**Kick-off: UV disinfection mobile robot**

Schools and small clinics want empty rooms and corridors disinfected between uses without anyone staying inside. We will build them a mobile robot that carries an upright germicidal lamp along a programmed route. We expect about ten a year, for school robotics workshops that will also maintain them. It is a middle-priced product: cost matters, but not ahead of safety.

- **Lamp:** 38 W, using the buyers' stock tube: 36 W, two legs, 2G11 cap, 418 mm overall, 253.7 and 185 nm, so it also makes ozone. Programmes of 15, 30 and 60 minutes. The lamp must also work from a 230 V wall socket.
- **Supply:** on board, 12 V, at most 59 W in steady use, for one hour lit. No cable on the floor.
- **Travel:** level, polished floors; forwards and backwards at 0.3 m/s or more; able to turn round in a 1.2 m corridor.
- **Size:** within 600 x 600 mm on the floor and 700 mm high; at most 12 kg, so that one person can lift it.
- **Handling:** no damage from a 40 N sideways push at the lamp's top, a 180 N lift by the lamp, a 200 N hand on the robot's top at least 120 mm in from the edge, or a 200 N slap on the emergency stop.
- **People:** the lamp goes out whenever someone comes within 2 m, and relights only after a deliberate act at the robot. The emergency stop cuts drive and lamp without software.
- **Surroundings:** it stops before stairs and furniture.
- **Service:** tube and batteries changed with hand tools.

Our trade is small-batch fabrication. We have no welding bay and no injection machine, and one copy should take no more than three weeks.

**Design reasoning**

## What the room and the handling ask

I budget 9 kg, or 88 N, for the robot itself. A steel weight in front adds 1 kg and two foot bars 0.4 kg, which makes 102 N. The 180 N lift is then 1.8 times the weight. The wheels stand 500 mm apart across and 336 mm along.

On its wheels alone and without the weight, the robot would tip under a sideways push at the top (599 mm) of 88 x 250 / 599 = 37 N, and under one from the front of only 88 x 147 / 599 = 22 N. The added mass brings the first to 102 x 250 / 599 = 43 N. The foot bars reach 295 mm ahead of and behind the centre and bring the second to (88 x (147 + 120) + 10 x (295 + 200) + 4 x 295) / 599 = 49 N. So 40 N is close to the most the lamp can feel from the side. At the deck it makes 40 x 0.46 = 18.4 N m.

A 200 N hand near a front corner puts about 130 N on one driven wheel, on top of its own 26 N. The slap on the stop brings the left rear wheel to about 195 N in all for a moment.

## Choices that set the layout

| Question | Chosen | Rejected, and why |
|---|---|---|
| Turning | Two driven front wheels, two omni wheels behind | Plain rear wheels: scrubbing them takes 50 N x 0.7 x 0.336 m = 11.8 N m; the driven tyres' grip gives 52 x 0.7 x 0.25 = 9.1. Castors swing over at each reversal and push the tail aside |
| Frame | 15 mm slotted bar, 5.9 m, 2.0 kg without the foot bars | Folded 2 mm aluminium box of the same outline: 2.4 kg, about the same as bars and tray together, and each moved sensor needs new holes |
| Lamp supply | 12 V inverter and a 230 V outlet on the deck | A 12 V ballast saves the inverter, but then the lamp can't use a wall socket |
| Batteries | 7 Ah lead-acid for the lamp, 3 Ah NiMH for the drive | One 7 Ah block yields about 4.2 Ah in an hour; an hour lit takes 3.7 for the lamp and over 0.3 for sensors and controller, which leaves under 0.2 for travel and ageing |
| Deck | 4 mm acrylic | Aluminium would blind the microwave detector that looks up through it |

The frame is 490 x 470 x 113 mm and stands 22 mm off the floor. Two foot bars, 590 mm long, run fore and aft under its end rails, 190 mm to each side of the middle; pads bring their ends to 4 mm off the floor. The weight, a 40 x 8 mm steel flat 400 mm long, lies across them 200 mm ahead of the centre. Batteries, inverter and controller lie low on a tray between the rails.

## Getting round a corridor

The robot turns about the middle of its driven axle. The farthest corner, a rear foot's, is √(456² + 197.5²) = 497 mm away, so it needs 0.99 m.

Each omni wheel has nine barrels with gaps of about 16° between them. The axle dips 0.5 mm in a gap, and climbing out takes tan 8° of the load: 50 x 0.14 = 7 N. With 3 % rolling drag the pull is about 10 N, or 0.26 N m per driven wheel. The 131:1 gear motor gives 1.0 N m steadily and 1.7 N m at the driver's current limit. At 83 rpm on a 51 mm radius it runs 0.44 m/s unloaded, and about 6 % less under this pull.

The gearbox's shaft is 7 mm off centre. With the gearbox turned upward, its underside clears the lower rail by 2.5 mm; a centred shaft would put it 4.5 mm into the rail. A flat plate on the rail's outer face carries the motor, and the gearbox's own bush carries the wheel, whose tread centre is 9 mm beyond the motor's boss. This saves a bearing, but the leaning hand then puts 156 N on the overhung shaft, and more on the bush.

## Holding a tall lamp on a thin deck

Acrylic shouldn't carry 18.4 N m, so the lamp's four screws pass through it and through two bars beneath, 156 mm apart. A fore-and-aft push loads each bar with 18.4 / 0.156 = 118 N, giving 31 MPa at the screw holes, where 6063-T6 yields at 170 or more. The 180 N lift bows the bars 0.8 mm.

Four 8 mm rods guard the tube and carry the cap. Even if the cap didn't brace them, each would see 10 N x 419 mm / 47 mm³ = 89 MPa at its tapped end, well within the 240 MPa at which 6061-T6 yields. Silicone rings steady the tube at both ends, so the guard's cap doesn't touch the quartz.

## Keeping people out of the light

- Four infrared detectors look out under the deck's edges; the microwave detector covers the corners between them. Their contacts form one supervised loop, which drops the self-holding relay that keeps the lamp's supply on. Only a fresh turn of a key lifts it again.
- The stop button has two contacts, one in each 12 V rail.
- Motion detectors can't tell the robot's travel from a person's, so they are muted while it rolls, and lit travel would leave nobody on watch. The robot therefore travels dark: one changeover contact either mutes the detectors or feeds the relay in the lamp's supply, never both. Once armed, it goes in legs of at most 1 m, with the detectors muted for 5 s at most, then 2.5 s of standing and watching. The lamp strikes only for a stand of 15 minutes or more, since each start wears the tube, and only after 30 s of warning and watching.
- Four floor sensors aim at spots 275 mm ahead of and behind the centre and 325 mm to each side. The front spots lie 114 mm ahead of the tyres' contact, the rear ones 100 mm behind the idlers'. Stopping from 0.44 m/s at 2.1 m/s², which asks a tyre grip of about 0.4, more in reverse, takes 46 mm plus sensor delay.
- Five ultrasonic rangers find furniture. One is tilted up by 40°, for edges that would meet the lamp.

## Pieces that ten a year can pay for

| Pieces | Material | Process and what it asks |
|---|---|---|
| Rails, posts, bearers, cross members, foot bars | aluminium 6063-T6 | Sawn square; a few drilled; sprung nuts in the slots |
| Front weight | mild steel | Sawn from flat bar, drilled, painted |
| Brackets, motor plates, hub discs, tray, straps, panel, sensor mounts | aluminium 5052-H32, 2 mm | Laser and brake; one thickness, one bend radius |
| Deck; placards; labels | acrylic; ABS; card | Laser, flat outlines |
| Wheels, omni halves, cradles, clips, controller cover, ranger stand, foot pads | PETG | Printed, each with a flat side down |
| Tyres | rubber EPDM | Pressed in a simple two-part mould; bears ozone while stretched |
| Rollers; cores, spacers | TPU; acetal | Turned from bar |
| Hubs, bearing blocks; idler axles | aluminium 6061-T6; stainless steel 303 | Turned, milled, the axles ground |
| Lamp floor and shell, outlet | ABS V0 | Printed; flame-retardant around 230 V; shell and outlet housing painted against the ultraviolet |
| Lamp cap; guard rods | ASA; aluminium 6061-T6 | Printed and painted; sawn, tapped, polished |
| Tube rings; battery pads | silicone; foam | Laser |
| Two circuit boards | FR4 | Etched |

Motors, batteries, inverter, ballast, tube, sensors, switches, connectors and fasteners are bought. Nothing we make is welded or injection-moulded.

## Leads

Eleven clips on the cross bars and upper rails hold the leads clear of the wheels. The power leads form one loom, made on the bench with the rear switch panel. The two charging sockets differ, so neither charger fits the wrong battery. The inverter's case is bonded to the tray, and serrated slot nuts help to bond the bars; continuity across the whole frame is to be tested.

## Building it and getting back in

Nuts go into the slots first, since the posts shut the rails' ends. The lower frame, tray, foot bars with the weight, drives and idlers follow, then upper rails, electronics, batteries and panel. Lamp and outlet are built onto the deck, which goes on last.

Four screws free the cap, and the tube lifts out. Twelve screws, two plugs and the stop's clip-on contacts free the deck with the lamp on it, for the batteries.

## Check against the brief

| Target | Verdict |
|---|---|
| 600 x 600 x 700 mm | Met: 590 x 530 x 599 over foot bars, hub screws and lamp |
| 12 kg | Estimated 10.4 to 11.4 kg with the weight and the foot bars; to be weighed |
| 0.3 m/s, both ways | Met while rolling: about 0.42. With its halts, armed travel averages 1 m / (2.4 + 2.5) s = 0.2 at most; whether that is fast enough has to be asked of the buyers |
| Turn in 1.2 m | Met for room: 0.99 m. Following the programmed route by encoders and gyro, keeping within 100 mm of the corridor's middle, and grip when turning from the roller gaps, to be tested |
| 12 V, 59 W | Met in steady running, from batteries on board with no cable on the floor: lamp and travel never draw together, and even their sum would be (3.7 + 1) x 12 = 56 W; the motors draw more when they start or stall |
| One hour lit | To be tested: 3.7 Ah of about 4.2; an aged battery may fall short, so either a 9 Ah block of the same size or the yield at which to replace this one must be settled before release |
| Timed programmes, wall socket | Wall socket and stock tube met: ordinary mains plug, 2G11 holder. The timer sits in the lamp's base; its 15, 30 and 60 minutes are to be checked by the clock |
| 40 N push, 180 N lift | Bars and rods met; rod joints and printed base to be tested. Standing firm isn't shown: 43 N against 40 rests on an estimated mass, centred to within 250 - 40 x 599 / 102 = 15 mm. Weigh it wheel by wheel, and set the wheels farther apart if it falls short; to be tried with a held pull |
| 200 N hand, 200 N slap | To be tested: deck sag, gearbox bush, printed omni wheel. If the gearbox maker's radial limit is below the hand's load, the driven wheels need bearings of their own |
| Lamp out within 2 m of a person | Missed on a wall socket. On the robot's own supply the lamp is dark whenever the detectors are muted; coverage at rest to be tested. Someone who comes up during a dark leg and then keeps still may escape the 30 s watch, whose length has to be tested with someone keeping still; if that person goes unseen, a presence radar that senses breathing must replace the motion radar. The dose that lit travel would give is lost; whether the stands, four an hour at most, disinfect a room or corridor has to be worked out and measured |
| Relighting; stop without software | Met on the robot's own supply: key and relay, both rails opened. Missed on a wall socket, which bypasses them: a relay in the lamp's own 230 V feed, held in only through key relay and stop button, must put them and the detectors in charge there too. Its place in the lamp's base, and a 12 V lead to it that keeps apart from the mains, have to be worked out |
| Stairs, furniture | To be tested; nothing looks upward behind, so it should reverse only over ground just crossed; the controller must enforce this, or a sixth ranger look up there |
| Hand-tool service | Met |
| Cost; three weeks' build | Not costed: prices and shop hours have yet to be added up; build time to be tested |

Other points stay open. A push from the front of (88 x 147 + 10 x 375 + 4 x 175) / 599 = 29 N, or one from behind of 28 N, first rocks the robot by up to 2° onto its feet. A floor strip higher than 4 mm catches them; the buyers must tell us whether their doorways have any, in which case the feet must be raised. The wheels are unsprung and there is no brake, so it suits level floors only. Ozone isn't measured: the room stays shut for 2 h after a run and is then aired. An ozone sensor on the robot must tell the handset when the air is also below the limit for the public, which is stricter than the workplace's, and only then may anyone go in; which sensor reads that low, and where it sits out of the ultraviolet, has to be worked out, and how it ages beside the lamp is to be tested.

The model that follows still lacks the 230 V relay and the ozone sensor. Both guard people, so no robot goes to a school or clinic without them.

design.py (build123d, millimetres) builds the pieces and their assembly, and ends with product, the parts list, where each made piece names the folder of its shop programs. Its other words: bodies: what moves as one, the first standing still; joins: how the copies of a body hold; joints: a tree, each at 0 in the pose drawn; holds_by: the pair that keeps a setting, or hand, or load; rolls: how it runs on the floor; cables: drawn only; order: each copy with the way it comes from, and how far; show: about six seconds of the product at work; along: threaded on before the wire is fixed; yearly: how many are made in a year; spec: the ratings, loads, sizes and flows of such a product; drives: what moves each axis. Part 1 of 4:

FILE: design.py
"""UV disinfection robot: an open frame of slotted bar on two driven wheels and two omni wheels, with a 38 W germicidal lamp on its deck.

X is the way of travel, the placards are at the front (+X), the right side is -Y.
"""
import math

from build123d import *


# ---------------------------------------------------------------- sizes
M3_CLEAR, M4_CLEAR = 3.4, 4.5
TAPPER_PILOT = 2.3  # for 2.9 mm screws in plastic
SHEET, BEND_R = 2, 2  # all aluminium sheet
PRINT_PLAY = 0.3

# Slotted bar 15 x 15 for M3 screws and sprung T-slot nuts
BAR, BAR_CORNER, BAR_CORE_HOLE = 15, 1, 2.5
SLOT_MOUTH, SLOT_LIP, SLOT_W, SLOT_SIDE, SLOT_DEEP = 3.4, 1.2, 5.8, 3.8, 4.7
NUT_W, NUT_H, NUT_NOSE, NUT_TAIL, NUT_LEAD_IN, LEAF_W, LEAF_T = 5.5, 2.4, 3, 7, 0.6, 3, 0.3  # nose and tail from the thread

# Frame
FRAME_L, FRAME_W, FRAME_H, GROUND = 490, 470, 113, 22
SIDE_RAIL_L, END_RAIL_L = FRAME_L - 2 * BAR, FRAME_W - 2 * BAR
POST_X, POST_Y = (FRAME_L - BAR) / 2, (FRAME_W - BAR) / 2
RAIL_TOP, FRAME_TOP = GROUND + BAR, GROUND + FRAME_H
LOW_Z, MID_Z, HIGH_Z = GROUND + BAR / 2, GROUND + FRAME_H / 2, FRAME_TOP - BAR / 2
CROSS_XS = (-138, 12)
CROSS_TOP = RAIL_TOP + BAR
BRACKET_LEG, BRACKET_W, BRACKET_HOLE, BRACKET_CORNER = 22, 14, 14, 2
WASHER_D, WASHER_T = 9, 0.8
BEARER_X, BEARER_THREAD, LAMP_FIX_Y = 78, 12, 34  # two bars under the deck, through which the lamp is screwed on
FOOT_BAR_L, FOOT_BAR_Y, FOOT_PAD, FOOT_PAD_T = 590, 190, (30, 15), 3  # two bars under the frame, whose ends stand just off the floor and keep the robot from tipping
WEIGHT, WEIGHT_X = (40, 400, 8), 200  # steel flat across the foot bars

# Deck, placards and labels
DECK_L, DECK_W, DECK_T, DECK_CORNER = 498, 474, 4, 2
DECK_TOP = FRAME_TOP + DECK_T
DECK_HOLE, DECK_SCREW_X = 3.8, 215
DECK_HOLES = [(x, s * POST_Y) for s in (-1, 1) for x in (-DECK_SCREW_X, 0, DECK_SCREW_X)] + [(s * POST_X, 0) for s in (-1, 1)]
PLACARD_T, LABEL_T, CARD_CORNER = 1, 0.3, 1
SMALL_PLACARD, SMALL_PLACARD_Y = (98, 102), -134
LARGE_PLACARD, LARGE_PLACARD_Y = (124, 110), 88
LONG_LABEL, LONG_LABEL_AT = (185, 70), [(-10, -175, 0), (184, -2, 90)]  # x, y, turn
WIDE_LABEL, WIDE_LABEL_AT = (180, 84), [(-191, -116, 90), (-191, 68, 90)]
SMALL_LABEL, SMALL_LABEL_AT = (54, 48), (88, 196)

# Wheels; along each axle z = 0 is the hub's face, and +z points out
WHEEL_R, DRIVE_X, IDLER_X, WHEEL_Y = 51, 161, -175, 254
WHEEL_WEB, WHEEL_W, DISC_R = 6, 20, 44
RIM_GROOVE, RIM_LAND, RIM_WALL, WHEEL_SKIN, WHEEL_BOSS_R = 2, 1, 3, 3, 15
RIBS, RIB_T, RIB_H = 6, 2, 10
TYRE_W, TYRE_CROWN, TYRE_EDGE, TYRE_STRETCH = 19, 0.8, 2, 0.9
SHAFT_D, SHAFT_FLAT = 6, 2.5  # flat from the axis
HUB_D, HUB_L, HUB_PILOT, HUB_PILOT_L, HUB_CIRCLE, HUB_SET_Z, HUB_CHAMFER = 24, 12, 8, 3, 16, -5, 0.3
HUB_HOLES = [(HUB_CIRCLE / 2 * math.cos(math.radians(a)), HUB_CIRCLE / 2 * math.sin(math.radians(a))) for a in range(45, 360, 90)]
SET_D, HUB_SET_L, COLLAR_SET_L = 4, 8, 5
ROLLERS, ROLLER_CIRCLE_R, ROLLER_L, ROLLER_BORE, ROLLER_EDGE, OMNI_PHASE = 9, 43.5, 22, 6, 0.3, 9
ROLLER_CORE_D, ROLLER_CORE_L, ROLLER_CORE_BORE = ROLLER_BORE + 0.1, ROLLER_L + 0.4, 3.1
ROLLER_R = WHEEL_R - ROLLER_CIRCLE_R
OMNI_R, OMNI_HALF, OMNI_BACK, ROLLER_END_PLAY, ROLLER_ROOM = 49, 7.5, 7, 0.4, 0.8
OMNI_PARTING = WHEEL_WEB - OMNI_HALF
PIN_D, PIN_L = 3, 28
OMNI_SCREWS, OMNI_SCREW_R, OMNI_PILOT_DEEP = 3, 28, 6.7

# Gear motor 37 mm, 131 : 1, with encoder
GEARBOX_D, GEARBOX_L, GEARBOX_OFF, CAN_D, CAN_L = 37, 26.5, 7, 34.5, 30.8
MOTOR_BOSS_D, MOTOR_BOSS_H, MOTOR_SHAFT_L, MOTOR_FLAT_L, MOTOR_RING, MOTOR_HOLE_DEEP = 12, 6, 22, 15.5, 31, 3.5
REAR_BEARING_L, ENCODER_PLUG_OUT, ENCODER_PLUG_L = 2.5, 11, 7
# This gearbox has its shaft midway between two holes; some makes have it in line with one, and the plate takes both
MOTOR_HOLES, OTHER_MOTOR_HOLES = ([(GEARBOX_OFF + MOTOR_RING / 2 * math.cos(math.radians(a)), MOTOR_RING / 2 * math.sin(math.radians(a))) for a in range(first, 360, 60)] for first in (30, 0))
PLATE_W, PLATE_R, PLATE_SCREW_Y, PLATE_CORNER = 60, 21, 22, 3

# Idler bearing
BUSH_D, BUSH_L, BUSH_FLANGE, BUSH_FLANGE_T = 10, 6, 14, 2
BLOCK_L, BLOCK_R, BLOCK_FOOT, BLOCK_FILLET, BLOCK_SCREW_X, BLOCK_CHAMFER = 50, 10, 4, 5.5, 19.5, 0.4
BLOCK_AXLE_H = WHEEL_R - RAIL_TOP
AXLE_D, AXLE_L, AXLE_CHAMFER, AXLE_HUB_FLAT, AXLE_COLLAR_FLAT = 5.95, 48, 0.5, 14, 8
SPACER_D, SPACER_BORE = 10, 6.2
SPACER_L = WHEEL_Y - HUB_L - FRAME_W / 2 - BUSH_FLANGE_T
COLLAR_D, COLLAR_L, AXLE_END_PLAY = 14, 8, 0.3

# Tray and what stands on it
TRAY_X0, TRAY_X1, TRAY_Y0, TRAY_Y1, TRAY_CORNER = CROSS_XS[0] - BAR / 2, CROSS_XS[1] + BAR / 2, -216, 185, 4
WING_X0, WING_Y0, WING_Y1 = -226, -132, 42
TRAY_MID_X = sum(CROSS_XS) / 2
TRAY_HOLES = [(x, y) for x in CROSS_XS for y in (-195, -35, 165)]
CLINCH_HOLE, STANDOFF_HOLE, STANDOFF_L = 5.4, 4.2, 16
EARTH_AT, STUD_D, STUD_L, LUG_D, LUG_T, LUG_L, LUG_TUBE, LOCK_WASHER_T = (-108, 66), 4, 10, 8, 1, 14, 4, 0.5
CLIP_BORE, CLIP_T, CLIP_W, CLIP_OFF, CLIP_GAP = 10, 2, 10, 11, 3
CLIP_AT = [(CROSS_XS[0], 10), (CROSS_XS[0], -80), (CROSS_XS[1], 80), (CROSS_XS[1], -60)]
RAIL_CLIP_AT, STOP_CLIP_AT = 145, -105  # from the middle of an upper rail
LAMP_BATTERY, LAMP_BATTERY_AT = (94, 151, 65, 3), (-47, -22)  # x, y, z, corner radius: a 7 Ah block on its side, as near the driven axle as its bay allows
BATTERY_TAB_OUT, BATTERY_TAB_Y, BATTERY_TAB_ZS = 4, 68, (10, 55)
DRIVE_BATTERY, DRIVE_BATTERY_Y = (115, 46, 45, 11), 130  # ten sub-C cells
XT30, XT60 = (10.2, 5.2, 5, 5), (15.6, 8.1, 7.2, 8)  # width, height, pitch and grip length of the keyed power plugs
PLUG_SHROUD, PLUG_GRIP, PACK_SOCKET_Z, LAMP_SOCKET_Y = 0.8, 0.03, 31, 52
CRADLE_FLOOR, CRADLE_WALL, CRADLE_H, CRADLE_PLAY, CRADLE_LEDGE = 2, 2.4, 8, 0.8, 12
STRAP_W, STRAP_GAP, STRAP_FOOT, STRAP_HOLE, STRAP_CORNER = 20, 4, 20, 13, 3
PAD_T, PAD_SQUEEZED, PAD_INSET = 6, 4.4, 5  # the squeeze outlasts 1 mm on a battery and 0.3 on its strap
INVERTER, INVERTER_AT = (76, 140, 45), (-186, -45)
INVERTER_FLANGE, INVERTER_POST_L = 12, 12
INVERTER_HOLES = [(x, y) for x in (-28, 28) for y in (-76, 76)]
INVERTER_INLET, INVERTER_TERMINALS = (0, 14), [(20, 33), (20, 20)]  # x and z on the end plate: the 12 V socket; mains and earth

# Controller
CONTROLLER_Y = -170
BOARD_T, BOARD_HOLE, BOARD_CORNER = 1.6, 3.2, 2
CONTROL_BOARD = (116, 96)
CONTROL_BOARD_Z = STANDOFF_L - SHEET
COVER_HOLES = [(x, y) for x in (-53, 53) for y in (-31, 11)]
EDGE_HOLES = [(-22, 31), (25, 31)]
COVER_L, COVER_Y0, COVER_Y1, COVER_H, COVER_WALL, COVER_CORNER, COVER_CHAMFER, COVER_COLUMN = 122, -52, 18, 38, 2, 4, 1.5, 7.5
COVER_VENTS, COVER_VENT_PITCH, VENT_W, COVER_VENT_H, COVER_VENT_Z = 12, 8, 3, 12, 27
USB_W, USB_H, USB_Y = 14, 28, -18
VH, XH = (3.96, 8.5, 16, 1.7), (2.5, 5.8, 10, 0.95)  # pitch, depth, height and pin hole of a JST header with its plug
SOCKET_Y, SECOND_ROW_Y = 27, 41
SUPPLY_AT, RELAY_AT, LOOP_AT, RANGERS_AT, MOTOR_AT = (-49, SOCKET_Y), (-35, SOCKET_Y), (-10, SOCKET_Y), (25.5, 23.5), [(43, SOCKET_Y), (8, SOCKET_Y)]
ARMING_AT, LOOKOUT_AT = (-20, SECOND_ROW_Y), (25, SECOND_ROW_Y)
HEADERS = [(VH, 2, SUPPLY_AT), (VH, 3, RELAY_AT), (XH, 3, LOOP_AT), (XH, 4, RANGERS_AT), (XH, 5, ARMING_AT), (XH, 7, LOOKOUT_AT), *[(XH, 6, middle) for middle in MOTOR_AT]]  # series, poles, middle

# Sensors, all in M18 barrels
SENSOR_D, SENSOR_HOLE, SENSOR_NECK_L, SENSOR_DEEP, SENSOR_FLANGE, SENSOR_FLANGE_T, SENSOR_NUT, SENSOR_NOSE_D, SENSOR_NOSE = 18, 18.2, 18, 24, 22, 4, (24, 4), 16, 12
SENSOR_PLATE, SENSOR_PLATE_CORNER, SENSOR_SCREW_X, SENSOR_OFF, SENSOR_PLATE_LAP = (36, 41), 3, 11, 20.5, 6.5  # the last two from the slot's middle
MOTION_SENSOR_X, MOTION_SENSOR_Y, RANGER_X, RANGER_Y, RADAR_X = 20, -52, 106, -10, -45  # along the side rails and the end rails
# A floor sensor's arm slants toward the corner and is bent inward, so that the beam passes between post and wheel and meets the floor outside both
ARM_X, ARM_W, ARM_SLANT, ARM_BEND, ARM_SCREW_X = 186, 30, 35, 45, 8
ARM_FOOT, ARM_REACH, ARM_TIP = 21, 20, 14  # from the screws to the bend, on to the sensor, and on to the end
# The high ranger looks up and ahead from the lower front rail, for what would meet the lamp
STAND_Y, STAND_TILT, STAND_REACH, STAND_W, STAND_T, STAND_FOOT, STAND_SCREW_X = -62, 40, 25, 28, 4, (48, 14), 19

# Switch panel, sunk between the rear rails so that switch and fuses aren't knocked
PANEL_W, PANEL_H, PANEL_Y, PANEL_CORNER, PANEL_SUNK, PANEL_PLAY, PANEL_SCREW_X = 100, 111, 95, 3, 24, 1, 38
PANEL_HOLES = [(x, y) for x in (-PANEL_SCREW_X, PANEL_SCREW_X) for y in (LOW_Z - MID_Z, HIGH_Z - MID_Z)]
SWITCH_AT, LOCK_AT, FUSE_AT, CHARGE_AT = (-25, 16), (-31, -20), [(5, 20), (31, 20)], [(-1, -16), (27, -16)]
SWITCH_RIM, SWITCH_CUT, SWITCH_DEEP, SWITCH_TILT, SWITCH_TAB_L = (31, 25, 2.2), (28.5, 22), 17, 8, 9
SWITCH_TABS = [(0, -5.5), (10, -5.5), (0, 5.5), (10, 5.5)]
NECK_D, NECK_HOLE, NECK_FLATS, NECK_NUT = 12, 12.2, 11, 14  # M12 necks of fuse holders, jack, key and gland
FUSE_DEEP, FUSE_TAB_L, FUSE_TAB_Y = 31, 7, 4
# The NiMH charger has a barrel plug and the lead charger a screw plug: neither enters the other's socket
JACK_DEEP, JACK_TAG_L, JACK_TAG_Y, JACK_PIN = 14, 4.5, 4, 2.45  # for a 5.5 x 2.5 plug
ROUND_NECK, ROUND_HOLE, ROUND_DEEP, ROUND_PIN_D, ROUND_NUT = 16, 16.2, 15, 1.5, (19, 3)  # IEC 61076-2-111 M12 T power socket
ROUND_PINS = [(-2, 2), (2, -2), (-2, -2), (2, 2)]
LOCK_BEZEL, LOCK_BEZEL_H, LOCK_DEEP, LOCK_PLUG, LOCK_TURN = 19, 3, 24, (7, 6, 7), 45  # the arming key's switch, with an M16 neck
LOCK_BARREL_D, LOCK_BARREL_L, LOCK_RING, LOCK_PLAY, KEYWAY = 11, 16, (13, 1), 0.1, (1.6, 6, 14)
SPLICE_L, SPLICE_SMALL, SPLICE_LARGE, SPLICE_STEP, SPLICE_PITCH = 20, 5, 7, 4, 2.8  # one wire goes in at the small end, two at the large
SPLICE_AT = [(-148, 113, 105), (-152, 133, 70), (-146, 78, 120), (-130, 26, 108)]  # drive plus and minus, lamp plus and minus

# Stop button, upright on the deck's rear left corner, to be struck from above
STOP_AT = (-166, 188)
STOP_D, STOP_HOLE, STOP_COLLAR, STOP_COLLAR_H, STOP_HEAD, STOP_HEAD_H, STOP_RISE, STOP_TRAVEL = 22, 22.3, 29.5, 11, 40, 19, 39, 5
STOP_NECK_L, STOP_DEEP, STOP_BLOCK_W, STOP_BLOCK_L, STOP_WIRE_Z = 13, 47, 10, 38, -39

# Flashing buzzer on the deck beside it, to be seen and heard all round; it takes the same 22 mm hole
BEACON_AT, BEACON_D, BEACON_COLLAR_H, BEACON_H, BEACON_DEEP, BEACON_PLUG = (-124, 140), 29, 3, 12, 30, (12, 8, 7)

# Lamp; z = 0 is the deck, x lies in the plane of the tube's two legs
LAMP_H, LAMP_TURN = 460, 25
BASE_R, BASE_WAIST, BASE_TOP_R, BASE_H = 100, (93, 21.5), 80, 40
BASE_WALL, BASE_ROOF = 3, 5
FLOOR_R, FLOOR_T, FLOOR_BOSS_D, FLOOR_BOSS_Z = 96, 3, 7, 10
SHELL_BOSS_D, SHELL_RIB_T, SHELL_RIB_H = 11, 2, 3
SHELL_BOSS_X, SHELL_BOSS_Y = 68, 25
SHELL_BOSSES = [(sx * SHELL_BOSS_X, sy * SHELL_BOSS_Y) for sx in (-1, 1) for sy in (-1, 1)]
LAMP_HOLES = [(sx * BEARER_X, sy * LAMP_FIX_Y) for sx in (-1, 1) for sy in (-1, 1)]  # in the deck
LAMP_FIX = [tuple(Vector(hole).rotate(Axis.Z, -LAMP_TURN))[:2] for hole in LAMP_HOLES]
M3_INSERT, M4_INSERT = (4, 6), (5, 8)  # outside, length
FLOOR_RIB_W, FLOOR_ARM_W, FLOOR_RIB_END, FLOOR_RIB_Z, FLOOR_TIE = 14, 12, 52, FLOOR_T + M4_INSERT[1], (76, 6)
COUNTERSINK_D = 6.8
BASE_VENT_ANGLES, BASE_VENT_H, BASE_VENT_Z = (105, 110, 115, 120, 125, 130), 14, 15
ROD_D, ROD_CIRCLE_R, ROD_ANGLE = 8, 36, 30
ROD_BOSS_D, ROD_THREAD, ROD_DRILL, ROD_WASHER_D, ROD_WASHER_T = 13, 12, 15, 12, 1  # the washers spread the rods' moment on the plastic
ROD_BOSS_H = BASE_ROOF + SHELL_RIB_H
RODS = [(sx * ROD_CIRCLE_R * math.cos(math.radians(ROD_ANGLE)), sy * ROD_CIRCLE_R * math.sin(math.radians(ROD_ANGLE))) for sx in (-1, 1) for sy in (-1, 1)]
CAP_R, CAP_BAND, CAP_H, CROWN_R, CROWN_TOP_R, CAP_EDGE = 44, 13, 27, 32, 30, 3
CAP_BORE, CAP_BORE_DEEP = 7.6, 5
CAP_Z = LAMP_H - CAP_H
ROD_Z = BASE_H + ROD_WASHER_T
ROD_L = CAP_Z - ROD_WASHER_T - ROD_Z
TUBE_Z, TUBE_L, TUBE_LEG_D, TUBE_LEG_PITCH, TUBE_TIP_R = 30, 411, 17.5, 20.5, 4
TUBE_BASE, TUBE_PIN_D, TUBE_PIN_L, TUBE_PIN_XS = (44, 24, 22, 8), 2.4, 6.8, (-15.5, -5.5, 5.5, 15.5)  # IEC 60061 cap 2G11
RING_T, RING_GRIP, BASE_RING, TIP_RING, RING_WALL, TUBE_ROOM = 3, 0.2, (52, 32, 11), (48, 28), 2, 1
RIB_R, RIB_GRIP, BASE_RIB_X = 1.5, 0.15, 14  # each ring touches the tube with six round ribs only, so that it slides by hand
RING_POST, RING_POST_AT = (6, 5), (16, 15.5)  # four posts under the base ring
RING_Z = BASE_H - BASE_ROOF - RING_T
HOLDER, HOLDER_EAR_X, HOLDER_EAR_T = (42, 24, 14), 26, 2
HOLDER_Z = TUBE_Z - HOLDER[2]
BALLAST, BALLAST_Y, BALLAST_EAR_X, BALLAST_EAR_T, BALLAST_IN_X = (100, 36, 21), -44, 55, 2, 42
TIMER_BOARD, TIMER_Y = (96, 44), 44
TIMER_HOLES = [(x, y) for x in (-44, 44) for y in (-18, 18)]
TIMER_MAINS_AT, TIMER_OUT_AT, TIMER_KEY_AT = (0, 16), (42, 5), (-43, -6)
TIMER_LED_AT = [(x, -17) for x in (-35, -26, -17)]
TIMER_PROP_AT, TIMER_PROP_D = (-8.5, 14), 4
KEY_X, KEY_DEEP, KEY_TAB_L, KEY_TAB_X, KEY_TRAVEL = -64, 18, 5, 2.5, 1.5
LED_X, LED_YS, LED_HOLE, LED_LEG = -46, (-8, 0, 8), 3.3, 4
GLAND_Y, GLAND_Z, GLAND_WALL, GLAND_BAY_W, GLAND_BAY_H, GLAND_H, GLAND_NECK_L, CORD_D = 86, 16, 2, 28, 28, 21, 9, 5

# Outlet and plug
OUTLET_AT, OUTLET_TURN = (5, 170), 135
OUTLET_R, OUTLET_WAIST, OUTLET_TOP_R, OUTLET_H, OUTLET_WALL = 52, (46.5, 22), 33, 42, 2.4
OUTLET_FIX = [(42 * math.cos(math.radians(a)), 42 * math.sin(math.radians(a))) for a in (30, 150, 270)]
OUTLET_BOSS_D, OUTLET_PILOT_DEEP, OUTLET_SEAT, OUTLET_EAR_X = 8, 11, 10, 27.5
OUTLET_FLOOR_T, OUTLET_FLOOR_R, OUTLET_GLAND_Y, GLAND_NUT, GLAND_NUT_ROOM = 2, 49, 32, (18, 5), 23  # the lead comes up beside the socket
CUP_D, RECESS_D, RECESS_DEEP, OUTLET_EAR_T = 44, 39, 17.5, 2  # CEE 7/3 recess
OUTLET_BODY, OUTLET_TERMINAL_XS, OUTLET_TERMINAL_Z, OUTLET_TERMINAL = (34, 26, 38), (-9.5, 0, 9.5), -24, (3.5, 6)  # live, earth and neutral go in at its side
PLUG_W, PLUG_T, PLUG_FLAT, PLUG_BODY, PLUG_SLEEVE, PLUG_PIN_D, PLUG_PIN_L, PLUG_PITCH = 35.3, 13.7, 26.1, 34, 18, 4, 19, 19  # CEE 7/16

UP = Align.CENTER, Align.CENTER, Align.MIN
DOWN = Align.CENTER, Align.CENTER, Align.MAX


def at(origin, z_dir, x_dir):
    return Plane(origin, x_dir, z_dir).location


def spot(place, x=0, y=0, z=0):
    return (place * Pos(x, y, z)).position


def way(place, x=0, y=0, z=1):
    return [round(v, 6) for v in (spot(place, x, y, z) - place.position).normalized()]


FLIP = Rot(180, 0, 0)
LAMP = Pos(0, 0, DECK_TOP) * Rot(0, 0, LAMP_TURN)
OUTLET = Pos(*OUTLET_AT, DECK_TOP) * Rot(0, 0, OUTLET_TURN)


# ---------------------------------------------------------------- frame
def bar_section():
    face = BAR / 2
    side = [(SLOT_MOUTH / 2, face), (SLOT_MOUTH / 2, face - SLOT_LIP), (SLOT_W / 2, face - SLOT_LIP), (SLOT_W / 2, face - SLOT_SIDE), (SLOT_MOUTH / 2, face - SLOT_DEEP)]
    with BuildSketch() as section:
        RectangleRounded(BAR, BAR, BAR_CORNER)
        with PolarLocations(0, 4):
            Polygon(*[(-x, y) for x, y in side], *reversed(side), align=None, mode=Mode.SUBTRACT)
        Circle(BAR_CORE_HOLE / 2, mode=Mode.SUBTRACT)
    return section.sketch


def slotted_bar(length, holes=()):
    with BuildPart() as bar:
        extrude(bar_section(), length / 2, both=True)
        for z in holes:
            with Locations((0, 0, z)):
                Cylinder(M3_CLEAR / 2, BAR, rotation=(0, 90, 0), mode=Mode.SUBTRACT)
    return bar.part


def make_side_rail():
    return slotted_bar(SIDE_RAIL_L)


def make_upper_side_rail():
    return slotted_bar(SIDE_RAIL_L, (-BEARER_X, BEARER_X))


def make_end_rail():
    return slotted_bar(END_RAIL_L)


def make_post():
    return slotted_bar(FRAME_H)


def make_cross_member():
    return slotted_bar(FRAME_W, (-POST_Y, POST_Y))


def make_foot_bar():
    return slotted_bar(FOOT_BAR_L, (-POST_X, POST_X))


def make_foot_pad():
    return card(FOOT_PAD, FOOT_PAD_T)


def make_front_weight():
    with BuildPart() as weight:
        with BuildSketch():
            Rectangle(*WEIGHT[:2])
            with Locations((0, -FOOT_BAR_Y), (0, FOOT_BAR_Y)):
                Circle(M3_CLEAR / 2, mode=Mode.SUBTRACT)
        extrude(amount=WEIGHT[2])
    return weight.part


def make_deck_bearer():
    """Its core is tapped M3 at both ends."""
    with BuildPart() as bearer:
        add(slotted_bar(END_RAIL_L))
        with Locations((0, 0, -LAMP_FIX_Y), (0, 0, LAMP_FIX_Y)):
            Cylinder(M4_CLEAR / 2, BAR, rotation=(0, 90, 0), mode=Mode.SUBTRACT)
        with Locations((0, 0, END_RAIL_L / 2), Pos(0, 0, -END_RAIL_L / 2) * FLIP):
            Cylinder(3 / 2, BEARER_THREAD, align=DOWN, mode=Mode.SUBTRACT)
    return bearer.part


def bent_section(plane, *corners):
    """The edge of a bent strip, from the corners of its middle line."""
    with BuildSketch(plane) as section:
        with BuildLine():
            FilletPolyline(*corners, radius=BEND_R + SHEET / 2)
        trace(line_width=SHEET)
    return section.sketch


def make_corner_bracket():
    with BuildPart() as bracket:
        extrude(bent_section(Plane.XZ, (BRACKET_LEG, SHEET / 2), (SHEET / 2, SHEET / 2), (SHEET / 2, BRACKET_LEG)), BRACKET_W / 2, both=True)
        fillet(bracket.edges().filter_by(Axis.Z).group_by(Axis.X)[-1] + bracket.edges().filter_by(Axis.X).group_by(Axis.Z)[-1], BRACKET_CORNER)
        with Locations((BRACKET_HOLE, 0, 0), Location((0, 0, BRACKET_HOLE), (0, 90, 0))):
            Cylinder(M3_CLEAR / 2, SHEET, align=UP, mode=Mode.SUBTRACT)
    return bracket.part


def make_deck():
    with BuildPart() as deck:
        with BuildSketch():
            RectangleRounded(DECK_L, DECK_W, DECK_CORNER)
            with Locations(*DECK_HOLES):
                Circle(DECK_HOLE / 2, mode=Mode.SUBTRACT)
            with Locations(*LAMP_HOLES):
                Circle(M4_CLEAR / 2, mode=Mode.SUBTRACT)
            with Locations(STOP_AT, BEACON_AT):
                Circle(STOP_HOLE / 2, mode=Mode.SUBTRACT)
            with Locations(Pos(*OUTLET_AT) * Rot(0, 0, OUTLET_TURN)):
                with Locations((0, OUTLET_GLAND_Y)):
                    Circle(NECK_HOLE / 2, mode=Mode.SUBTRACT)
                with Locations(*OUTLET_FIX):
                    Circle(M3_CLEAR / 2, mode=Mode.SUBTRACT)
        extrude(amount=DECK_T)
    return deck.part


def card(size, thickness):
    with BuildPart() as piece:
        with BuildSketch():
            RectangleRounded(*size, CARD_CORNER)
        extrude(amount=thickness)
    return piece.part


def make_small_placard():
    return card(SMALL_PLACARD, PLACARD_T)


def make_large_placard():
    return card(LARGE_PLACARD, PLACARD_T)


def make_long_label():
    return card(LONG_LABEL, LABEL_T)


def make_wide_label():
    return card(WIDE_LABEL, LABEL_T)


def make_small_label():
    return card(SMALL_LABEL, LABEL_T)


# ---------------------------------------------------------------- drive and wheels
def make_motor_plate():
    """About the motor's shaft; +x is up."""
    foot, shoulder = GROUND - WHEEL_R, RAIL_TOP - WHEEL_R
    reach = math.hypot(GEARBOX_OFF - shoulder, PLATE_W / 2)
    tangent = math.atan2(PLATE_W / 2, shoulder - GEARBOX_OFF) - math.acos(PLATE_R / reach)
    x, y = GEARBOX_OFF + PLATE_R * math.cos(tangent), PLATE_R * math.sin(tangent)
    with BuildPart() as plate:
        with BuildSketch() as outline:
            with BuildLine():
                Polyline((x, y), (shoulder, PLATE_W / 2), (foot, PLATE_W / 2), (foot, -PLATE_W / 2), (shoulder, -PLATE_W / 2), (x, -y))
                ThreePointArc((x, -y), (GEARBOX_OFF + PLATE_R, 0), (x, y))
            make_face()
            fillet(outline.vertices().filter_by_position(Axis.X, foot, shoulder), PLATE_CORNER)
            Circle((MOTOR_BOSS_D + 0.3) / 2, mode=Mode.SUBTRACT)
            with Locations(*MOTOR_HOLES[::2], *OTHER_MOTOR_HOLES[::2], *[(LOW_Z - WHEEL_R, s * PLATE_SCREW_Y) for s in (-1, 1)]):
                Circle(M3_CLEAR / 2, mode=Mode.SUBTRACT)
        extrude(amount=SHEET)
    return plate.part


def make_hub():
    """Bore for a 6 mm D shaft, four M3 on a 16 mm circle round an 8 mm pilot."""
    with BuildPart() as hub:
        Cylinder(HUB_D / 2, HUB_L, align=DOWN)
        Cylinder(HUB_PILOT / 2, HUB_PILOT_L, align=UP)
        Cylinder(SHAFT_D / 2, 3 * HUB_L, mode=Mode.SUBTRACT)
        rims = hub.edges().filter_by(GeomType.CIRCLE).group_by(Axis.Z)
        chamfer(rims[0] + [rims[1].sort_by(SortBy.RADIUS)[-1], rims[2].sort_by(SortBy.RADIUS)[-1]], HUB_CHAMFER)
        with Locations(*HUB_HOLES):
            Cylinder(3 / 2, HUB_L, align=DOWN, mode=Mode.SUBTRACT)
        with Locations(Location((0, 0, HUB_SET_Z), (0, 90, 0))):
            Cylinder(SET_D / 2, HUB_D, align=UP, mode=Mode.SUBTRACT)
    return hub.part


def make_hub_disc():
    with BuildPart() as disc:
        with BuildSketch():
            Circle(HUB_D / 2)
            Circle(SHAFT_D / 2, mode=Mode.SUBTRACT)
            with Locations(*HUB_HOLES):
                Circle(M3_CLEAR / 2, mode=Mode.SUBTRACT)
        extrude(amount=SHEET)
    return disc.part


def rim_groove(less=0):
    """The tyre's seat as radius and z, from the outer face inward."""
    outer, inner, seat = WHEEL_WEB - RIM_LAND, WHEEL_WEB - WHEEL_W + RIM_LAND, DISC_R - RIM_GROOVE
    return [(r - less, z) for r, z in ((DISC_R, outer), (seat, outer - RIM_GROOVE), (seat, inner + RIM_GROOVE), (DISC_R, inner))]


def make_traction_wheel():
    bore, back, skin, inside = (HUB_PILOT + PRINT_PLAY) / 2, WHEEL_WEB - WHEEL_W, WHEEL_WEB - WHEEL_SKIN, DISC_R - RIM_GROOVE - RIM_WALL
    with BuildPart() as wheel:
        with BuildSketch(Plane.XZ):
            Polygon((bore, WHEEL_WEB), (DISC_R, WHEEL_WEB), *rim_groove(), (DISC_R, back), (inside, back), (inside, skin), (WHEEL_BOSS_R + skin, skin), (WHEEL_BOSS_R, 0), (bore, 0), align=None)
        revolve(axis=Axis.Z)
        chamfer(wheel.edges().group_by(Axis.Z)[-1].sort_by(SortBy.RADIUS)[-1], 0.4)
        for k in range(RIBS):
            with BuildSketch(Plane.XZ.rotated((0, 0, k * 360 / RIBS))):
                Polygon((WHEEL_BOSS_R, 0), (inside + 1, skin - RIB_H), (inside + 1, skin), (WHEEL_BOSS_R, skin), align=None)
            extrude(amount=RIB_T / 2, both=True)
        with Locations(*HUB_HOLES):
            Cylinder(M3_CLEAR / 2, WHEEL_WEB, align=UP, mode=Mode.SUBTRACT)
    return wheel.part


def make_tyre():
    middle, shoulder, bead = WHEEL_WEB - WHEEL_W / 2, WHEEL_R - TYRE_CROWN, DISC_R - TYRE_STRETCH
    outer, inner = middle + TYRE_W / 2, middle - TYRE_W / 2
    with BuildPart() as tyre:
        with BuildSketch(Plane.XZ) as section:
            with BuildLine():
                Polyline((shoulder, outer), (bead, outer), *rim_groove(TYRE_STRETCH), (bead, inner), (shoulder, inner))
                ThreePointArc((shoulder, inner), (WHEEL_R, middle), (shoulder, outer))
            make_face()
            fillet(section.vertices().group_by(Axis.X)[-1], TYRE_EDGE)
        revolve(axis=Axis.Z)
    return tyre.part


def roller_places():
    return [Rot(0, 0, k * 360 / ROLLERS) * Pos(ROLLER_CIRCLE_R, 0, OMNI_PARTING) * Rot(90, 0, 0) for k in range(ROLLERS)]


def omni_screw_places():
    return [Rot(0, 0, 180 / ROLLERS + k * 360 / OMNI_SCREWS) * Pos(OMNI_SCREW_R, 0, OMNI_PARTING) for k in range(OMNI_SCREWS)]


def omni_half(thickness):
    """One half of the spoked disc, with a pocket for each roller and half a groove for its pin."""
    end, belly = ROLLER_L / 2 + ROLLER_END_PLAY, ROLLER_R + ROLLER_ROOM
    shoulder = roller_radius(end) + ROLLER_ROOM
    with BuildSketch() as pocket:  # its floor follows the barrel, which leaves the spokes their roots
        with BuildLine():
            Polyline((-shoulder, end), (belly, end), (belly, -end), (-shoulder, -end))
            ThreePointArc((-shoulder, -end), (-belly, 0), (-shoulder, end))
        make_face()
        fillet(pocket.vertices().group_by(Axis.X)[0], ROLLER_ROOM)
    with BuildPart() as half:
        with BuildSketch(Plane.XY.offset(OMNI_PARTING)):
            Circle(OMNI_R)
            with PolarLocations(ROLLER_CIRCLE_R, ROLLERS):
                add(pocket.sketch, mode=Mode.SUBTRACT)
        extrude(amount=thickness)
        with Locations(*roller_places()):
            Cylinder((PIN_D + PRINT_PLAY) / 2, PIN_L + 2 * PRINT_PLAY, mode=Mode.SUBTRACT)
    return half.part


def make_omni_outer_half():
    with BuildPart() as half:
        add(omni_half(OMNI_HALF))
        Cylinder(HUB_D / 2 + PRINT_PLAY, OMNI_HALF, align=DOWN, mode=Mode.SUBTRACT)
        Cylinder((HUB_PILOT + PRINT_PLAY) / 2, WHEEL_WEB, align=UP, mode=Mode.SUBTRACT)
        with Locations(*HUB_HOLES):
            Cylinder(M3_CLEAR / 2, WHEEL_WEB, align=UP, mode=Mode.SUBTRACT)
        with Locations(*omni_screw_places()):
            Cylinder(TAPPER_PILOT / 2, OMNI_PILOT_DEEP, align=UP, mode=Mode.SUBTRACT)
    return half.part


def make_omni_inner_half():
    with BuildPart() as half:
        add(omni_half(-OMNI_BACK))
        Cylinder(HUB_D / 2 + 1, 2 * OMNI_HALF, align=DOWN, mode=Mode.SUBTRACT)
        with Locations(*omni_screw_places()):
            Cylinder(M3_CLEAR / 2, OMNI_BACK, align=DOWN, mode=Mode.SUBTRACT)
    return half.part


def roller_radius(z):
    """The barrel follows the wheel's circle."""
    return math.sqrt(WHEEL_R**2 - z**2) - ROLLER_CIRCLE_R


def make_roller():
    end, crown = ROLLER_L / 2, ROLLER_L / 2 - ROLLER_EDGE
    r = roller_radius(crown)
    with BuildPart() as roller:
        with BuildSketch(Plane.XZ):
            with BuildLine():
                Polyline((r, crown), (r - ROLLER_EDGE, end), (ROLLER_BORE / 2, end), (ROLLER_BORE / 2, -end), (r - ROLLER_EDGE, -end), (r, -crown))
                ThreePointArc((r, -crown), (ROLLER_R, 0), (r, crown))
            make_face()
        revolve(axis=Axis.Z)
    return roller.part


def make_roller_core():
    """The roller's bearing: pressed in until it stands equally proud at both ends, so that the rubber rubs on neither pin nor spokes."""
    with BuildPart() as core:
        Cylinder(ROLLER_CORE_D / 2, ROLLER_CORE_L)
        chamfer(core.edges().filter_by(GeomType.CIRCLE), ROLLER_EDGE)
        Hole(ROLLER_CORE_BORE / 2)
    return core.part


def make_bearing_block():
    """About the axle; +y is up, and the seat of the bushes is 10 H7."""
    sole, foot = -BLOCK_AXLE_H, BLOCK_FOOT - BLOCK_AXLE_H
    with BuildPart() as block:
        with BuildSketch() as outline:
            with BuildLine():
                Polyline((BLOCK_R, 0), (BLOCK_R, foot), (BLOCK_L / 2, foot), (BLOCK_L / 2, sole), (-BLOCK_L / 2, sole), (-BLOCK_L / 2, foot), (-BLOCK_R, foot), (-BLOCK_R, 0))
                ThreePointArc((-BLOCK_R, 0), (0, BLOCK_R), (BLOCK_R, 0))
            make_face()
            fillet(outline.vertices().group_by(Axis.Y)[1].sort_by(Axis.X)[1:3], BLOCK_FILLET)
            Circle(BUSH_D / 2, mode=Mode.SUBTRACT)
        extrude(amount=BAR / 2, both=True)
        chamfer(block.edges().filter_by(GeomType.CIRCLE).filter_by(lambda e: abs(e.radius - BUSH_D / 2) < 0.01), BLOCK_CHAMFER)
        with Locations(*[Location((s * BLOCK_SCREW_X, sole, 0), (-90, 0, 0)) for s in (-1, 1)]):
            Cylinder(M3_CLEAR / 2, BLOCK_FOOT, align=UP, mode=Mode.SUBTRACT)
    return block.part


def make_idler_axle():
    with BuildPart() as axle:
        Cylinder(AXLE_D / 2, AXLE_L, align=DOWN)
        chamfer(axle.edges().filter_by(GeomType.CIRCLE), AXLE_CHAMFER)
        for z, length in ((-AXLE_HUB_FLAT, AXLE_HUB_FLAT), (-AXLE_L, AXLE_COLLAR_FLAT)):
            with Locations((SHAFT_FLAT, 0, z)):
                Box(SHAFT_D, SHAFT_D, length, align=(Align.MIN, Align.CENTER, Align.MIN), mode=Mode.SUBTRACT)
    return axle.part


def make_axle_spacer():
    with BuildPart() as spacer:
        Cylinder(SPACER_D / 2, SPACER_L, align=DOWN)
        Cylinder(SPACER_BORE / 2, SPACER_L, align=DOWN, mode=Mode.SUBTRACT)
    return spacer.part


# ---------------------------------------------------------------- tray, battery holders, controller, panel
def strap_span(battery):
    """From the battery's middle to the inside of the strap's leg."""
    return battery[1] / 2 + STRAP_GAP


def strap_holes(battery):
    return [(0, s * (strap_span(battery) + STRAP_HOLE)) for s in (-1, 1)]


def strap_corners(battery):
    """The strap's middle line as y and z; z = 0 is the cradle's floor."""
    leg, top = strap_span(battery) + SHEET / 2, battery[2] + PAD_SQUEEZED + SHEET / 2
    toe = strap_span(battery) + STRAP_FOOT
    return (-toe, SHEET / 2), (-leg, SHEET / 2), (-leg, top), (leg, top), (leg, SHEET / 2), (toe, SHEET / 2)


BATTERY_BAYS = [(LAMP_BATTERY, Pos(*LAMP_BATTERY_AT, RAIL_TOP)), (DRIVE_BATTERY, Pos(TRAY_MID_X, DRIVE_BATTERY_Y, RAIL_TOP))]
INVERTER_PLACE = Pos(*INVERTER_AT, RAIL_TOP)
CONTROLLER = Pos(TRAY_MID_X, CONTROLLER_Y, RAIL_TOP)
EARTH = Pos(*EARTH_AT, RAIL_TOP) * Rot(0, 0, 90)
STRAP_POINTS = [bay * Pos(*hole) for battery, bay in BATTERY_BAYS for hole in strap_holes(battery)]
INVERTER_POINTS = [INVERTER_PLACE * Pos(*hole) for hole in INVERTER_HOLES]
STANDOFF_POINTS = [CONTROLLER * Pos(*hole) for hole in COVER_HOLES + EDGE_HOLES]

CLINCH_HOLES = [(p.position.X, p.position.Y, d) for points, d in ((STRAP_POINTS + INVERTER_POINTS, CLINCH_HOLE), (STANDOFF_POINTS, STANDOFF_HOLE), ([EARTH], STUD_D)) for p in points]


def make_tray():
    with BuildPart() as tray:
        with BuildSketch() as outline:
            Polygon((TRAY_X0, TRAY_Y0), (TRAY_X1, TRAY_Y0), (TRAY_X1, TRAY_Y1), (TRAY_X0, TRAY_Y1), (TRAY_X0, WING_Y1), (WING_X0, WING_Y1), (WING_X0, WING_Y0), (TRAY_X0, WING_Y0), align=None)
            fillet(outline.vertices(), TRAY_CORNER)
            with Locations(*TRAY_HOLES):
                Circle(M3_CLEAR / 2, mode=Mode.SUBTRACT)
            for x, y, d in CLINCH_HOLES:
                with Locations((x, y)):
                    Circle(d / 2, mode=Mode.SUBTRACT)
        extrude(amount=SHEET)
    return tray.part


def cradle(battery):
    x, y, _, r = battery
    room, outside = 2 * CRADLE_PLAY, 2 * (CRADLE_PLAY + CRADLE_WALL)
    with BuildPart() as piece:
        with BuildSketch():
            RectangleRounded(x + outside, y + outside, r + outside / 2)
        extrude(amount=CRADLE_H)
        with BuildSketch():  # ears under the strap's feet
            RectangleRounded(STRAP_W, 2 * (strap_span(battery) + STRAP_FOOT), STRAP_CORNER)
            with Locations(*strap_holes(battery)):
                Circle(M4_CLEAR / 2, mode=Mode.SUBTRACT)
        extrude(amount=CRADLE_FLOOR)
        with BuildSketch(Plane.XY.offset(CRADLE_FLOOR)):
            RectangleRounded(x + room, y + room, r + CRADLE_PLAY)
        extrude(amount=CRADLE_H, mode=Mode.SUBTRACT)
        with BuildSketch():
            RectangleRounded(x - 2 * CRADLE_LEDGE, y - 2 * CRADLE_LEDGE, STRAP_CORNER)
        extrude(amount=CRADLE_FLOOR, mode=Mode.SUBTRACT)
    return piece.part


def strap(battery):
    with BuildPart() as piece:
        extrude(bent_section(Plane.YZ, *strap_corners(battery)), STRAP_W / 2, both=True)
        toes = piece.edges().filter_by(Axis.Z).group_by(Axis.Y)
        fillet(toes[0] + toes[-1], STRAP_CORNER)
        with Locations(*strap_holes(battery)):
            Cylinder(M4_CLEAR / 2, SHEET, align=UP, mode=Mode.SUBTRACT)
    return piece.part


def make_lamp_battery_cradle():
    return cradle(LAMP_BATTERY)


def make_drive_battery_cradle():
    return cradle(DRIVE_BATTERY)


def make_lamp_battery_strap():
    return strap(LAMP_BATTERY)


def make_drive_battery_strap():
    return strap(DRIVE_BATTERY)


def make_strap_pad():
    return card((STRAP_W, DRIVE_BATTERY[1] - 2 * PAD_INSET), PAD_T)


def make_cable_clip():
    outside = CLIP_BORE / 2 + CLIP_T
    with BuildPart() as clip:
        with BuildSketch(Plane.XZ):
            with Locations((-CLIP_W / 2, 0)):
                Rectangle(CLIP_OFF + CLIP_W / 2, CLIP_T, align=(Align.MIN, Align.MIN))
            with Locations((CLIP_OFF, outside)):
                Circle(outside)
                Circle(CLIP_BORE / 2, mode=Mode.SUBTRACT)
                Rectangle(CLIP_GAP, outside, align=(Align.CENTER, Align.MIN), mode=Mode.SUBTRACT)
        extrude(amount=CLIP_W / 2, both=True)
        Cylinder(M3_CLEAR / 2, CLIP_T, align=UP, mode=Mode.SUBTRACT)
    return clip.part


def bare_board(size, holes, headers):
    with BuildPart() as board:
        with BuildSketch():
            RectangleRounded(*size, BOARD_CORNER)
            with Locations(*holes):
                Circle(BOARD_HOLE / 2, mode=Mode.SUBTRACT)
            for (pitch, _, _, hole), poles, middle in headers:
                with Locations(middle), GridLocations(pitch, 0, poles, 1):
                    Circle(hole / 2, mode=Mode.SUBTRACT)
        extrude(amount=BOARD_T)
    return board.part


def make_controller_board():
    return bare_board(CONTROL_BOARD, COVER_HOLES + EDGE_HOLES, HEADERS)


def make_controller_cover():
    """About the board's middle; z = 0 is the tray. The two rows of plugs stay outside its rear wall."""
    width, middle, board_top = COVER_Y1 - COVER_Y0, (COVER_Y0 + COVER_Y1) / 2, CONTROL_BOARD_Z + BOARD_T
    with BuildPart() as cover:
        with BuildSketch(Plane.XY.offset(PRINT_PLAY)), Locations((0, middle)):
            RectangleRounded(COVER_L, width, COVER_CORNER)
        extrude(amount=COVER_H - PRINT_PLAY)
        chamfer(cover.edges().group_by(Axis.Z)[-1], COVER_CHAMFER)
        with BuildSketch(), Locations((0, middle)):
            RectangleRounded(COVER_L - 2 * COVER_WALL, width - 2 * COVER_WALL, COVER_CORNER - COVER_WALL)
        extrude(amount=COVER_H - COVER_WALL, mode=Mode.SUBTRACT)
        with Locations((0, COVER_Y1, 0)):  # the board passes under the rear wall
            Box(COVER_L - 2 * COVER_WALL, 2 * COVER_CORNER, board_top + 1, align=UP, mode=Mode.SUBTRACT)
        with Locations((0, COVER_Y1, COVER_VENT_Z)), GridLocations(COVER_VENT_PITCH, 0, COVER_VENTS, 1):
            Box(VENT_W, 2 * COVER_WALL, COVER_VENT_H, mode=Mode.SUBTRACT)
        with Locations((-COVER_L / 2, USB_Y, 0)):
            Box(2 * COVER_WALL, USB_W, USB_H, align=UP, mode=Mode.SUBTRACT)
        with Locations(*[(x, y, board_top) for x, y in COVER_HOLES]):
            Cylinder(COVER_COLUMN / 2, COVER_H - board_top, align=UP)
            Cylinder(M3_CLEAR / 2, COVER_H, align=UP, mode=Mode.SUBTRACT)
    return cover.part


def panel_corners():
    """The panel's middle line as y and z; z = 0 is the face that carries the switches."""
    leg, flange = FRAME_H / 2 - BAR - PANEL_PLAY - SHEET / 2, PANEL_SUNK - SHEET / 2
    return (-PANEL_H / 2, flange), (-leg, flange), (-leg, -SHEET / 2), (leg, -SHEET / 2), (leg, flange), (PANEL_H / 2, flange)


def panel_windows():
    with BuildSketch() as windows:
        for points, hole in ((FUSE_AT + CHARGE_AT[:1], NECK_HOLE), ([CHARGE_AT[1], LOCK_AT], ROUND_HOLE)):
            with Locations(*points):
                Circle(hole / 2)
        with Locations(SWITCH_AT):
            Rectangle(*SWITCH_CUT, rotation=90)
    return windows.sketch


def make_switch_panel():
    with BuildPart() as panel:
        extrude(bent_section(Plane.YZ, *panel_corners()), PANEL_W / 2, both=True)
        toes = panel.edges().filter_by(Axis.Z).group_by(Axis.Y)
        fillet(toes[0] + toes[-1], PANEL_CORNER)
        extrude(panel_windows(), -SHEET, mode=Mode.SUBTRACT)
        with Locations(*[(x, y, PANEL_SUNK) for x, y in PANEL_HOLES]):
            Cylinder(M3_CLEAR / 2, SHEET, align=DOWN, mode=Mode.SUBTRACT)
    return panel.part


def make_sensor_plate():
    """About its sensor; z = 0 lies on the rail, whose slot runs along x."""
    with BuildPart() as plate:
        with BuildSketch():
            with Locations((0, SENSOR_OFF + SENSOR_PLATE_LAP)):
                RectangleRounded(*SENSOR_PLATE, SENSOR_PLATE_CORNER, align=(Align.CENTER, Align.MAX))
            Circle(SENSOR_HOLE / 2, mode=Mode.SUBTRACT)
            with Locations((-SENSOR_SCREW_X, SENSOR_OFF), (SENSOR_SCREW_X, SENSOR_OFF)):
                Circle(M3_CLEAR / 2, mode=Mode.SUBTRACT)
        extrude(amount=-SHEET)
    return plate.part


ARM_SENSOR = Pos(0, -ARM_FOOT, -SHEET / 2) * Rot(ARM_BEND, 0, 0) * Pos(0, -ARM_REACH, SHEET / 2)
STAND_SENSOR = Pos(0, STAND_FOOT[1] / 2, STAND_T) * Rot(STAND_TILT - 90, 0, 0) * Pos(0, -STAND_REACH)

def arm_foot(hand, length):
    """The flat end of a floor sensor's arm, about the middle of its screws; the rail's slot crosses it at a slant."""
    with BuildSketch() as foot:
        with Locations((0, -length)):
            Rectangle(ARM_W, length + ARM_W, align=(Align.CENTER, Align.MIN))
        with Locations(Rot(0, 0, -hand * ARM_SLANT) * Pos(0, SENSOR_PLATE_LAP)):
            Rectangle(3 * ARM_W, 2 * ARM_W, align=(Align.CENTER, Align.MIN), mode=Mode.SUBTRACT)
        fillet(foot.vertices().sort_by(Axis.Y)[-2:], SENSOR_PLATE_CORNER)
        with PolarLocations(ARM_SCREW_X, 2, -hand * ARM_SLANT):
            Circle(M3_CLEAR / 2, mode=Mode.SUBTRACT)
    return foot.sketch


def make_sensor_arm():
    """z = 0 lies on the rail."""
    flat, tip = ARM_FOOT - 2 * BEND_R, spot(ARM_SENSOR, 0, -ARM_TIP, -SHEET / 2)
    with BuildPart() as arm:
        extrude(bent_section(Plane.YZ, (-flat, -SHEET / 2), (-ARM_FOOT, -SHEET / 2), (tip.Y, tip.Z)), ARM_W / 2, both=True)
        fillet(arm.edges().filter_by(Axis(ARM_SENSOR)).group_by(Axis.Y)[0], SENSOR_PLATE_CORNER)
        extrude(arm_foot(1, flat), -SHEET)
        with Locations(ARM_SENSOR):
            Cylinder(SENSOR_HOLE / 2, 3 * SHEET, mode=Mode.SUBTRACT)
    return arm.part


def make_mirrored_sensor_arm():
    with BuildPart() as arm:
        add(make_sensor_arm())
        mirror(about=Plane.YZ, mode=Mode.REPLACE)
    return arm.part


def make_ranger_stand():
    """z = 0 lies on the rail, whose slot runs along x; +y is ahead."""
    with BuildPart() as stand:
        with BuildSketch():
            RectangleRounded(*STAND_FOOT, SENSOR_PLATE_CORNER)
            with GridLocations(2 * STAND_SCREW_X, 0, 2, 1):
                Circle(M3_CLEAR / 2, mode=Mode.SUBTRACT)
        extrude(amount=STAND_T)
        with BuildSketch(Plane(STAND_SENSOR)):
            Rectangle(STAND_W, STAND_REACH, align=(Align.CENTER, Align.MIN))
            Circle(STAND_W / 2)
            Circle((SENSOR_D + PRINT_PLAY) / 2, mode=Mode.SUBTRACT)
        extrude(amount=-STAND_T)
    return stand.part


# ---------------------------------------------------------------- lamp and outlet
def dome(foot_r, waist, top_r, height, wall=0, roof=0):
    """A flat-topped dome; with a wall and a roof, the room inside it."""
    foot, middle, top = (foot_r - wall, 0), (waist[0] - 1.1 * wall, waist[1]), (top_r - 0.5 * wall, height - roof)
    with BuildPart() as body:
        with BuildSketch(Plane.XZ):
            with BuildLine():
                Polyline(top, (0, top[1]), (0, 0), foot)
                ThreePointArc(foot, middle, top)
            make_face()
        revolve(axis=Axis.Z)
    return body.part


def make_lamp_shell():
    ceiling = BASE_H - BASE_ROOF
    with BuildPart() as shell:
        add(dome(BASE_R, BASE_WAIST, BASE_TOP_R, BASE_H))
        add(dome(BASE_R, BASE_WAIST, BASE_TOP_R, BASE_H, BASE_WALL, BASE_ROOF), mode=Mode.SUBTRACT)
        with BuildSketch(Plane.XY.offset(ceiling)):  # ribs from each rod to the screw boss beside it
            for (x0, y0), (x1, y1) in zip(RODS, SHELL_BOSSES):
                SlotCenterPoint(((x0 + x1) / 2, (y0 + y1) / 2), (x1, y1), SHELL_RIB_T)
            with Locations(*RODS):
                Circle(ROD_BOSS_D / 2)
        extrude(amount=-SHELL_RIB_H)
        with BuildSketch(Plane.XY.offset(ceiling)):  # collar round the tube's ring
            RectangleRounded(BASE_RING[0] + 2 * RING_WALL, BASE_RING[1] + 2 * RING_WALL, BASE_RING[2] + RING_WALL)
            RectangleRounded(*BASE_RING, mode=Mode.SUBTRACT)
        extrude(amount=-RING_T)
        with BuildSketch(Plane.XY.offset(ceiling)):
            RectangleRounded(TUBE_BASE[0] + 2 * TUBE_ROOM, TUBE_BASE[1] + 2 * TUBE_ROOM, TUBE_BASE[3] + TUBE_ROOM)
            with Locations((KEY_X, 0)):
                Circle((NECK_HOLE + PRINT_PLAY) / 2)
            with Locations(*[(LED_X, y) for y in LED_YS]):
                Circle(LED_HOLE / 2)
        extrude(amount=BASE_ROOF, mode=Mode.SUBTRACT)
        with Locations(*[(x, y, FLOOR_RIB_Z) for x, y in SHELL_BOSSES]):
            Cylinder(SHELL_BOSS_D / 2, ceiling - FLOOR_RIB_Z, align=UP)
            Cylinder(M3_INSERT[0] / 2, M3_INSERT[1] + 3, align=UP, mode=Mode.SUBTRACT)
        with Locations(*[(x, y, BASE_H) for x, y in RODS]):
            Cylinder(M4_CLEAR / 2, ROD_BOSS_H, align=DOWN, mode=Mode.SUBTRACT)
        with Locations((0, BASE_R, 0)):  # bay for the cord's gland
            Box(GLAND_BAY_W + 2 * PRINT_PLAY, 2 * (BASE_R - BASE_TOP_R), GLAND_BAY_H + PRINT_PLAY, align=UP, mode=Mode.SUBTRACT)
        with Locations(*[Rot(0, 0, a) * Pos(BASE_R, 0, BASE_VENT_Z) for a in BASE_VENT_ANGLES]):
            Box(2 * (BASE_R - BASE_TOP_R), VENT_W, BASE_VENT_H, mode=Mode.SUBTRACT)
    return shell.part


TIMER_POINTS = [(x, y + TIMER_Y) for x, y in TIMER_HOLES]
BALLAST_POINTS = [(s * BALLAST_EAR_X, BALLAST_Y) for s in (-1, 1)]
HOLDER_POINTS = [(s * HOLDER_EAR_X, 0) for s in (-1, 1)]


def make_lamp_floor():
    with BuildSketch() as gusset:  # joins a pair of the shell's posts to the screw that lies between them
        Polygon((SHELL_BOSS_X, SHELL_BOSS_Y), (SHELL_BOSS_X, -SHELL_BOSS_Y), max(LAMP_FIX), align=None)
        offset(amount=FLOOR_RIB_W / 2)
    with BuildPart() as floor:
        with Locations((0, GLAND_Y - GLAND_WALL, 0)):  # wall and cheeks for the gland
            Box(GLAND_BAY_W, BASE_R, GLAND_BAY_H, align=(Align.CENTER, Align.MIN, Align.MIN))
        with Locations((0, GLAND_Y, FLOOR_T)):
            Box(GLAND_BAY_W - 2 * GLAND_WALL, BASE_R, GLAND_BAY_H, align=(Align.CENTER, Align.MIN, Align.MIN), mode=Mode.SUBTRACT)
        add(dome(BASE_R, BASE_WAIST, BASE_TOP_R, BASE_H), mode=Mode.INTERSECT)
        Cylinder(FLOOR_R, FLOOR_T, align=UP)
        Box(2 * SHELL_BOSS_X, *FLOOR_TIE, align=UP)  # a thicker band keeps the two ribs from rocking
        with Locations((0, GLAND_Y, GLAND_Z)):
            Cylinder((NECK_HOLE + PRINT_PLAY) / 2, 2 * GLAND_WALL, rotation=(90, 0, 0), mode=Mode.SUBTRACT)
        for points, top in ((TIMER_POINTS + BALLAST_POINTS, FLOOR_BOSS_Z), (HOLDER_POINTS, HOLDER_Z)):
            with Locations(*[(x, y, top) for x, y in points]):
                Cylinder(FLOOR_BOSS_D / 2, top, align=DOWN)
                Cylinder(TAPPER_PILOT / 2, FLOOR_BOSS_Z - 1.2, align=DOWN, mode=Mode.SUBTRACT)
        with Locations((0, TIMER_Y)), Locations(TIMER_PROP_AT):  # bears the board beside its mains terminal
            Cylinder(TIMER_PROP_D / 2, FLOOR_BOSS_Z, align=UP)
        Box(2 * HOLDER_EAR_X - FLOOR_BOSS_D + 1, FLOOR_T, HOLDER_Z, align=UP)  # web under the lampholder
        with GridLocations(2 * RING_POST_AT[0], 2 * RING_POST_AT[1], 2, 2):  # the base ring rests on these as the tube goes in
            Box(*RING_POST, RING_Z - PRINT_PLAY, align=UP)
        with BuildSketch():  # ribs carry a push on the lamp from the shell's posts to the bearers' screws
            for s in (-1, 1):
                with Locations((s * SHELL_BOSS_X, s * (SHELL_BOSS_Y - FLOOR_RIB_END) / 2)):
                    SlotCenterToCenter(SHELL_BOSS_Y + FLOOR_RIB_END, FLOOR_RIB_W, rotation=90)
            with PolarLocations(0, 2):
                add(gusset.sketch)
            for x, y in LAMP_FIX:
                if abs(y) > FLOOR_RIB_END:
                    root = Vector(math.copysign(SHELL_BOSS_X, x), math.copysign(FLOOR_RIB_END, y))
                    SlotCenterPoint((root + Vector(x, y)) / 2, (x, y), FLOOR_ARM_W)
        extrude(amount=FLOOR_RIB_Z)
        with Locations(*[(x, y, FLOOR_RIB_Z) for x, y in LAMP_FIX]):
            CounterBoreHole(M4_CLEAR / 2, M4_INSERT[0] / 2, M4_INSERT[1])
        with Locations(*[Pos(x, y) * FLIP for x, y in SHELL_BOSSES]):
            CounterSinkHole(M3_CLEAR / 2, COUNTERSINK_D / 2, FLOOR_RIB_Z, 90)
    return floor.part


def make_guard_rod():
    with BuildPart() as rod:
        Cylinder(ROD_D / 2, ROD_L, align=UP)
        with Locations((0, 0, ROD_L), FLIP):
            Cylinder(4 / 2, ROD_THREAD, align=DOWN, mode=Mode.SUBTRACT)
            Cylinder(3.3 / 2, ROD_DRILL, align=DOWN, mode=Mode.SUBTRACT)
    return rod.part
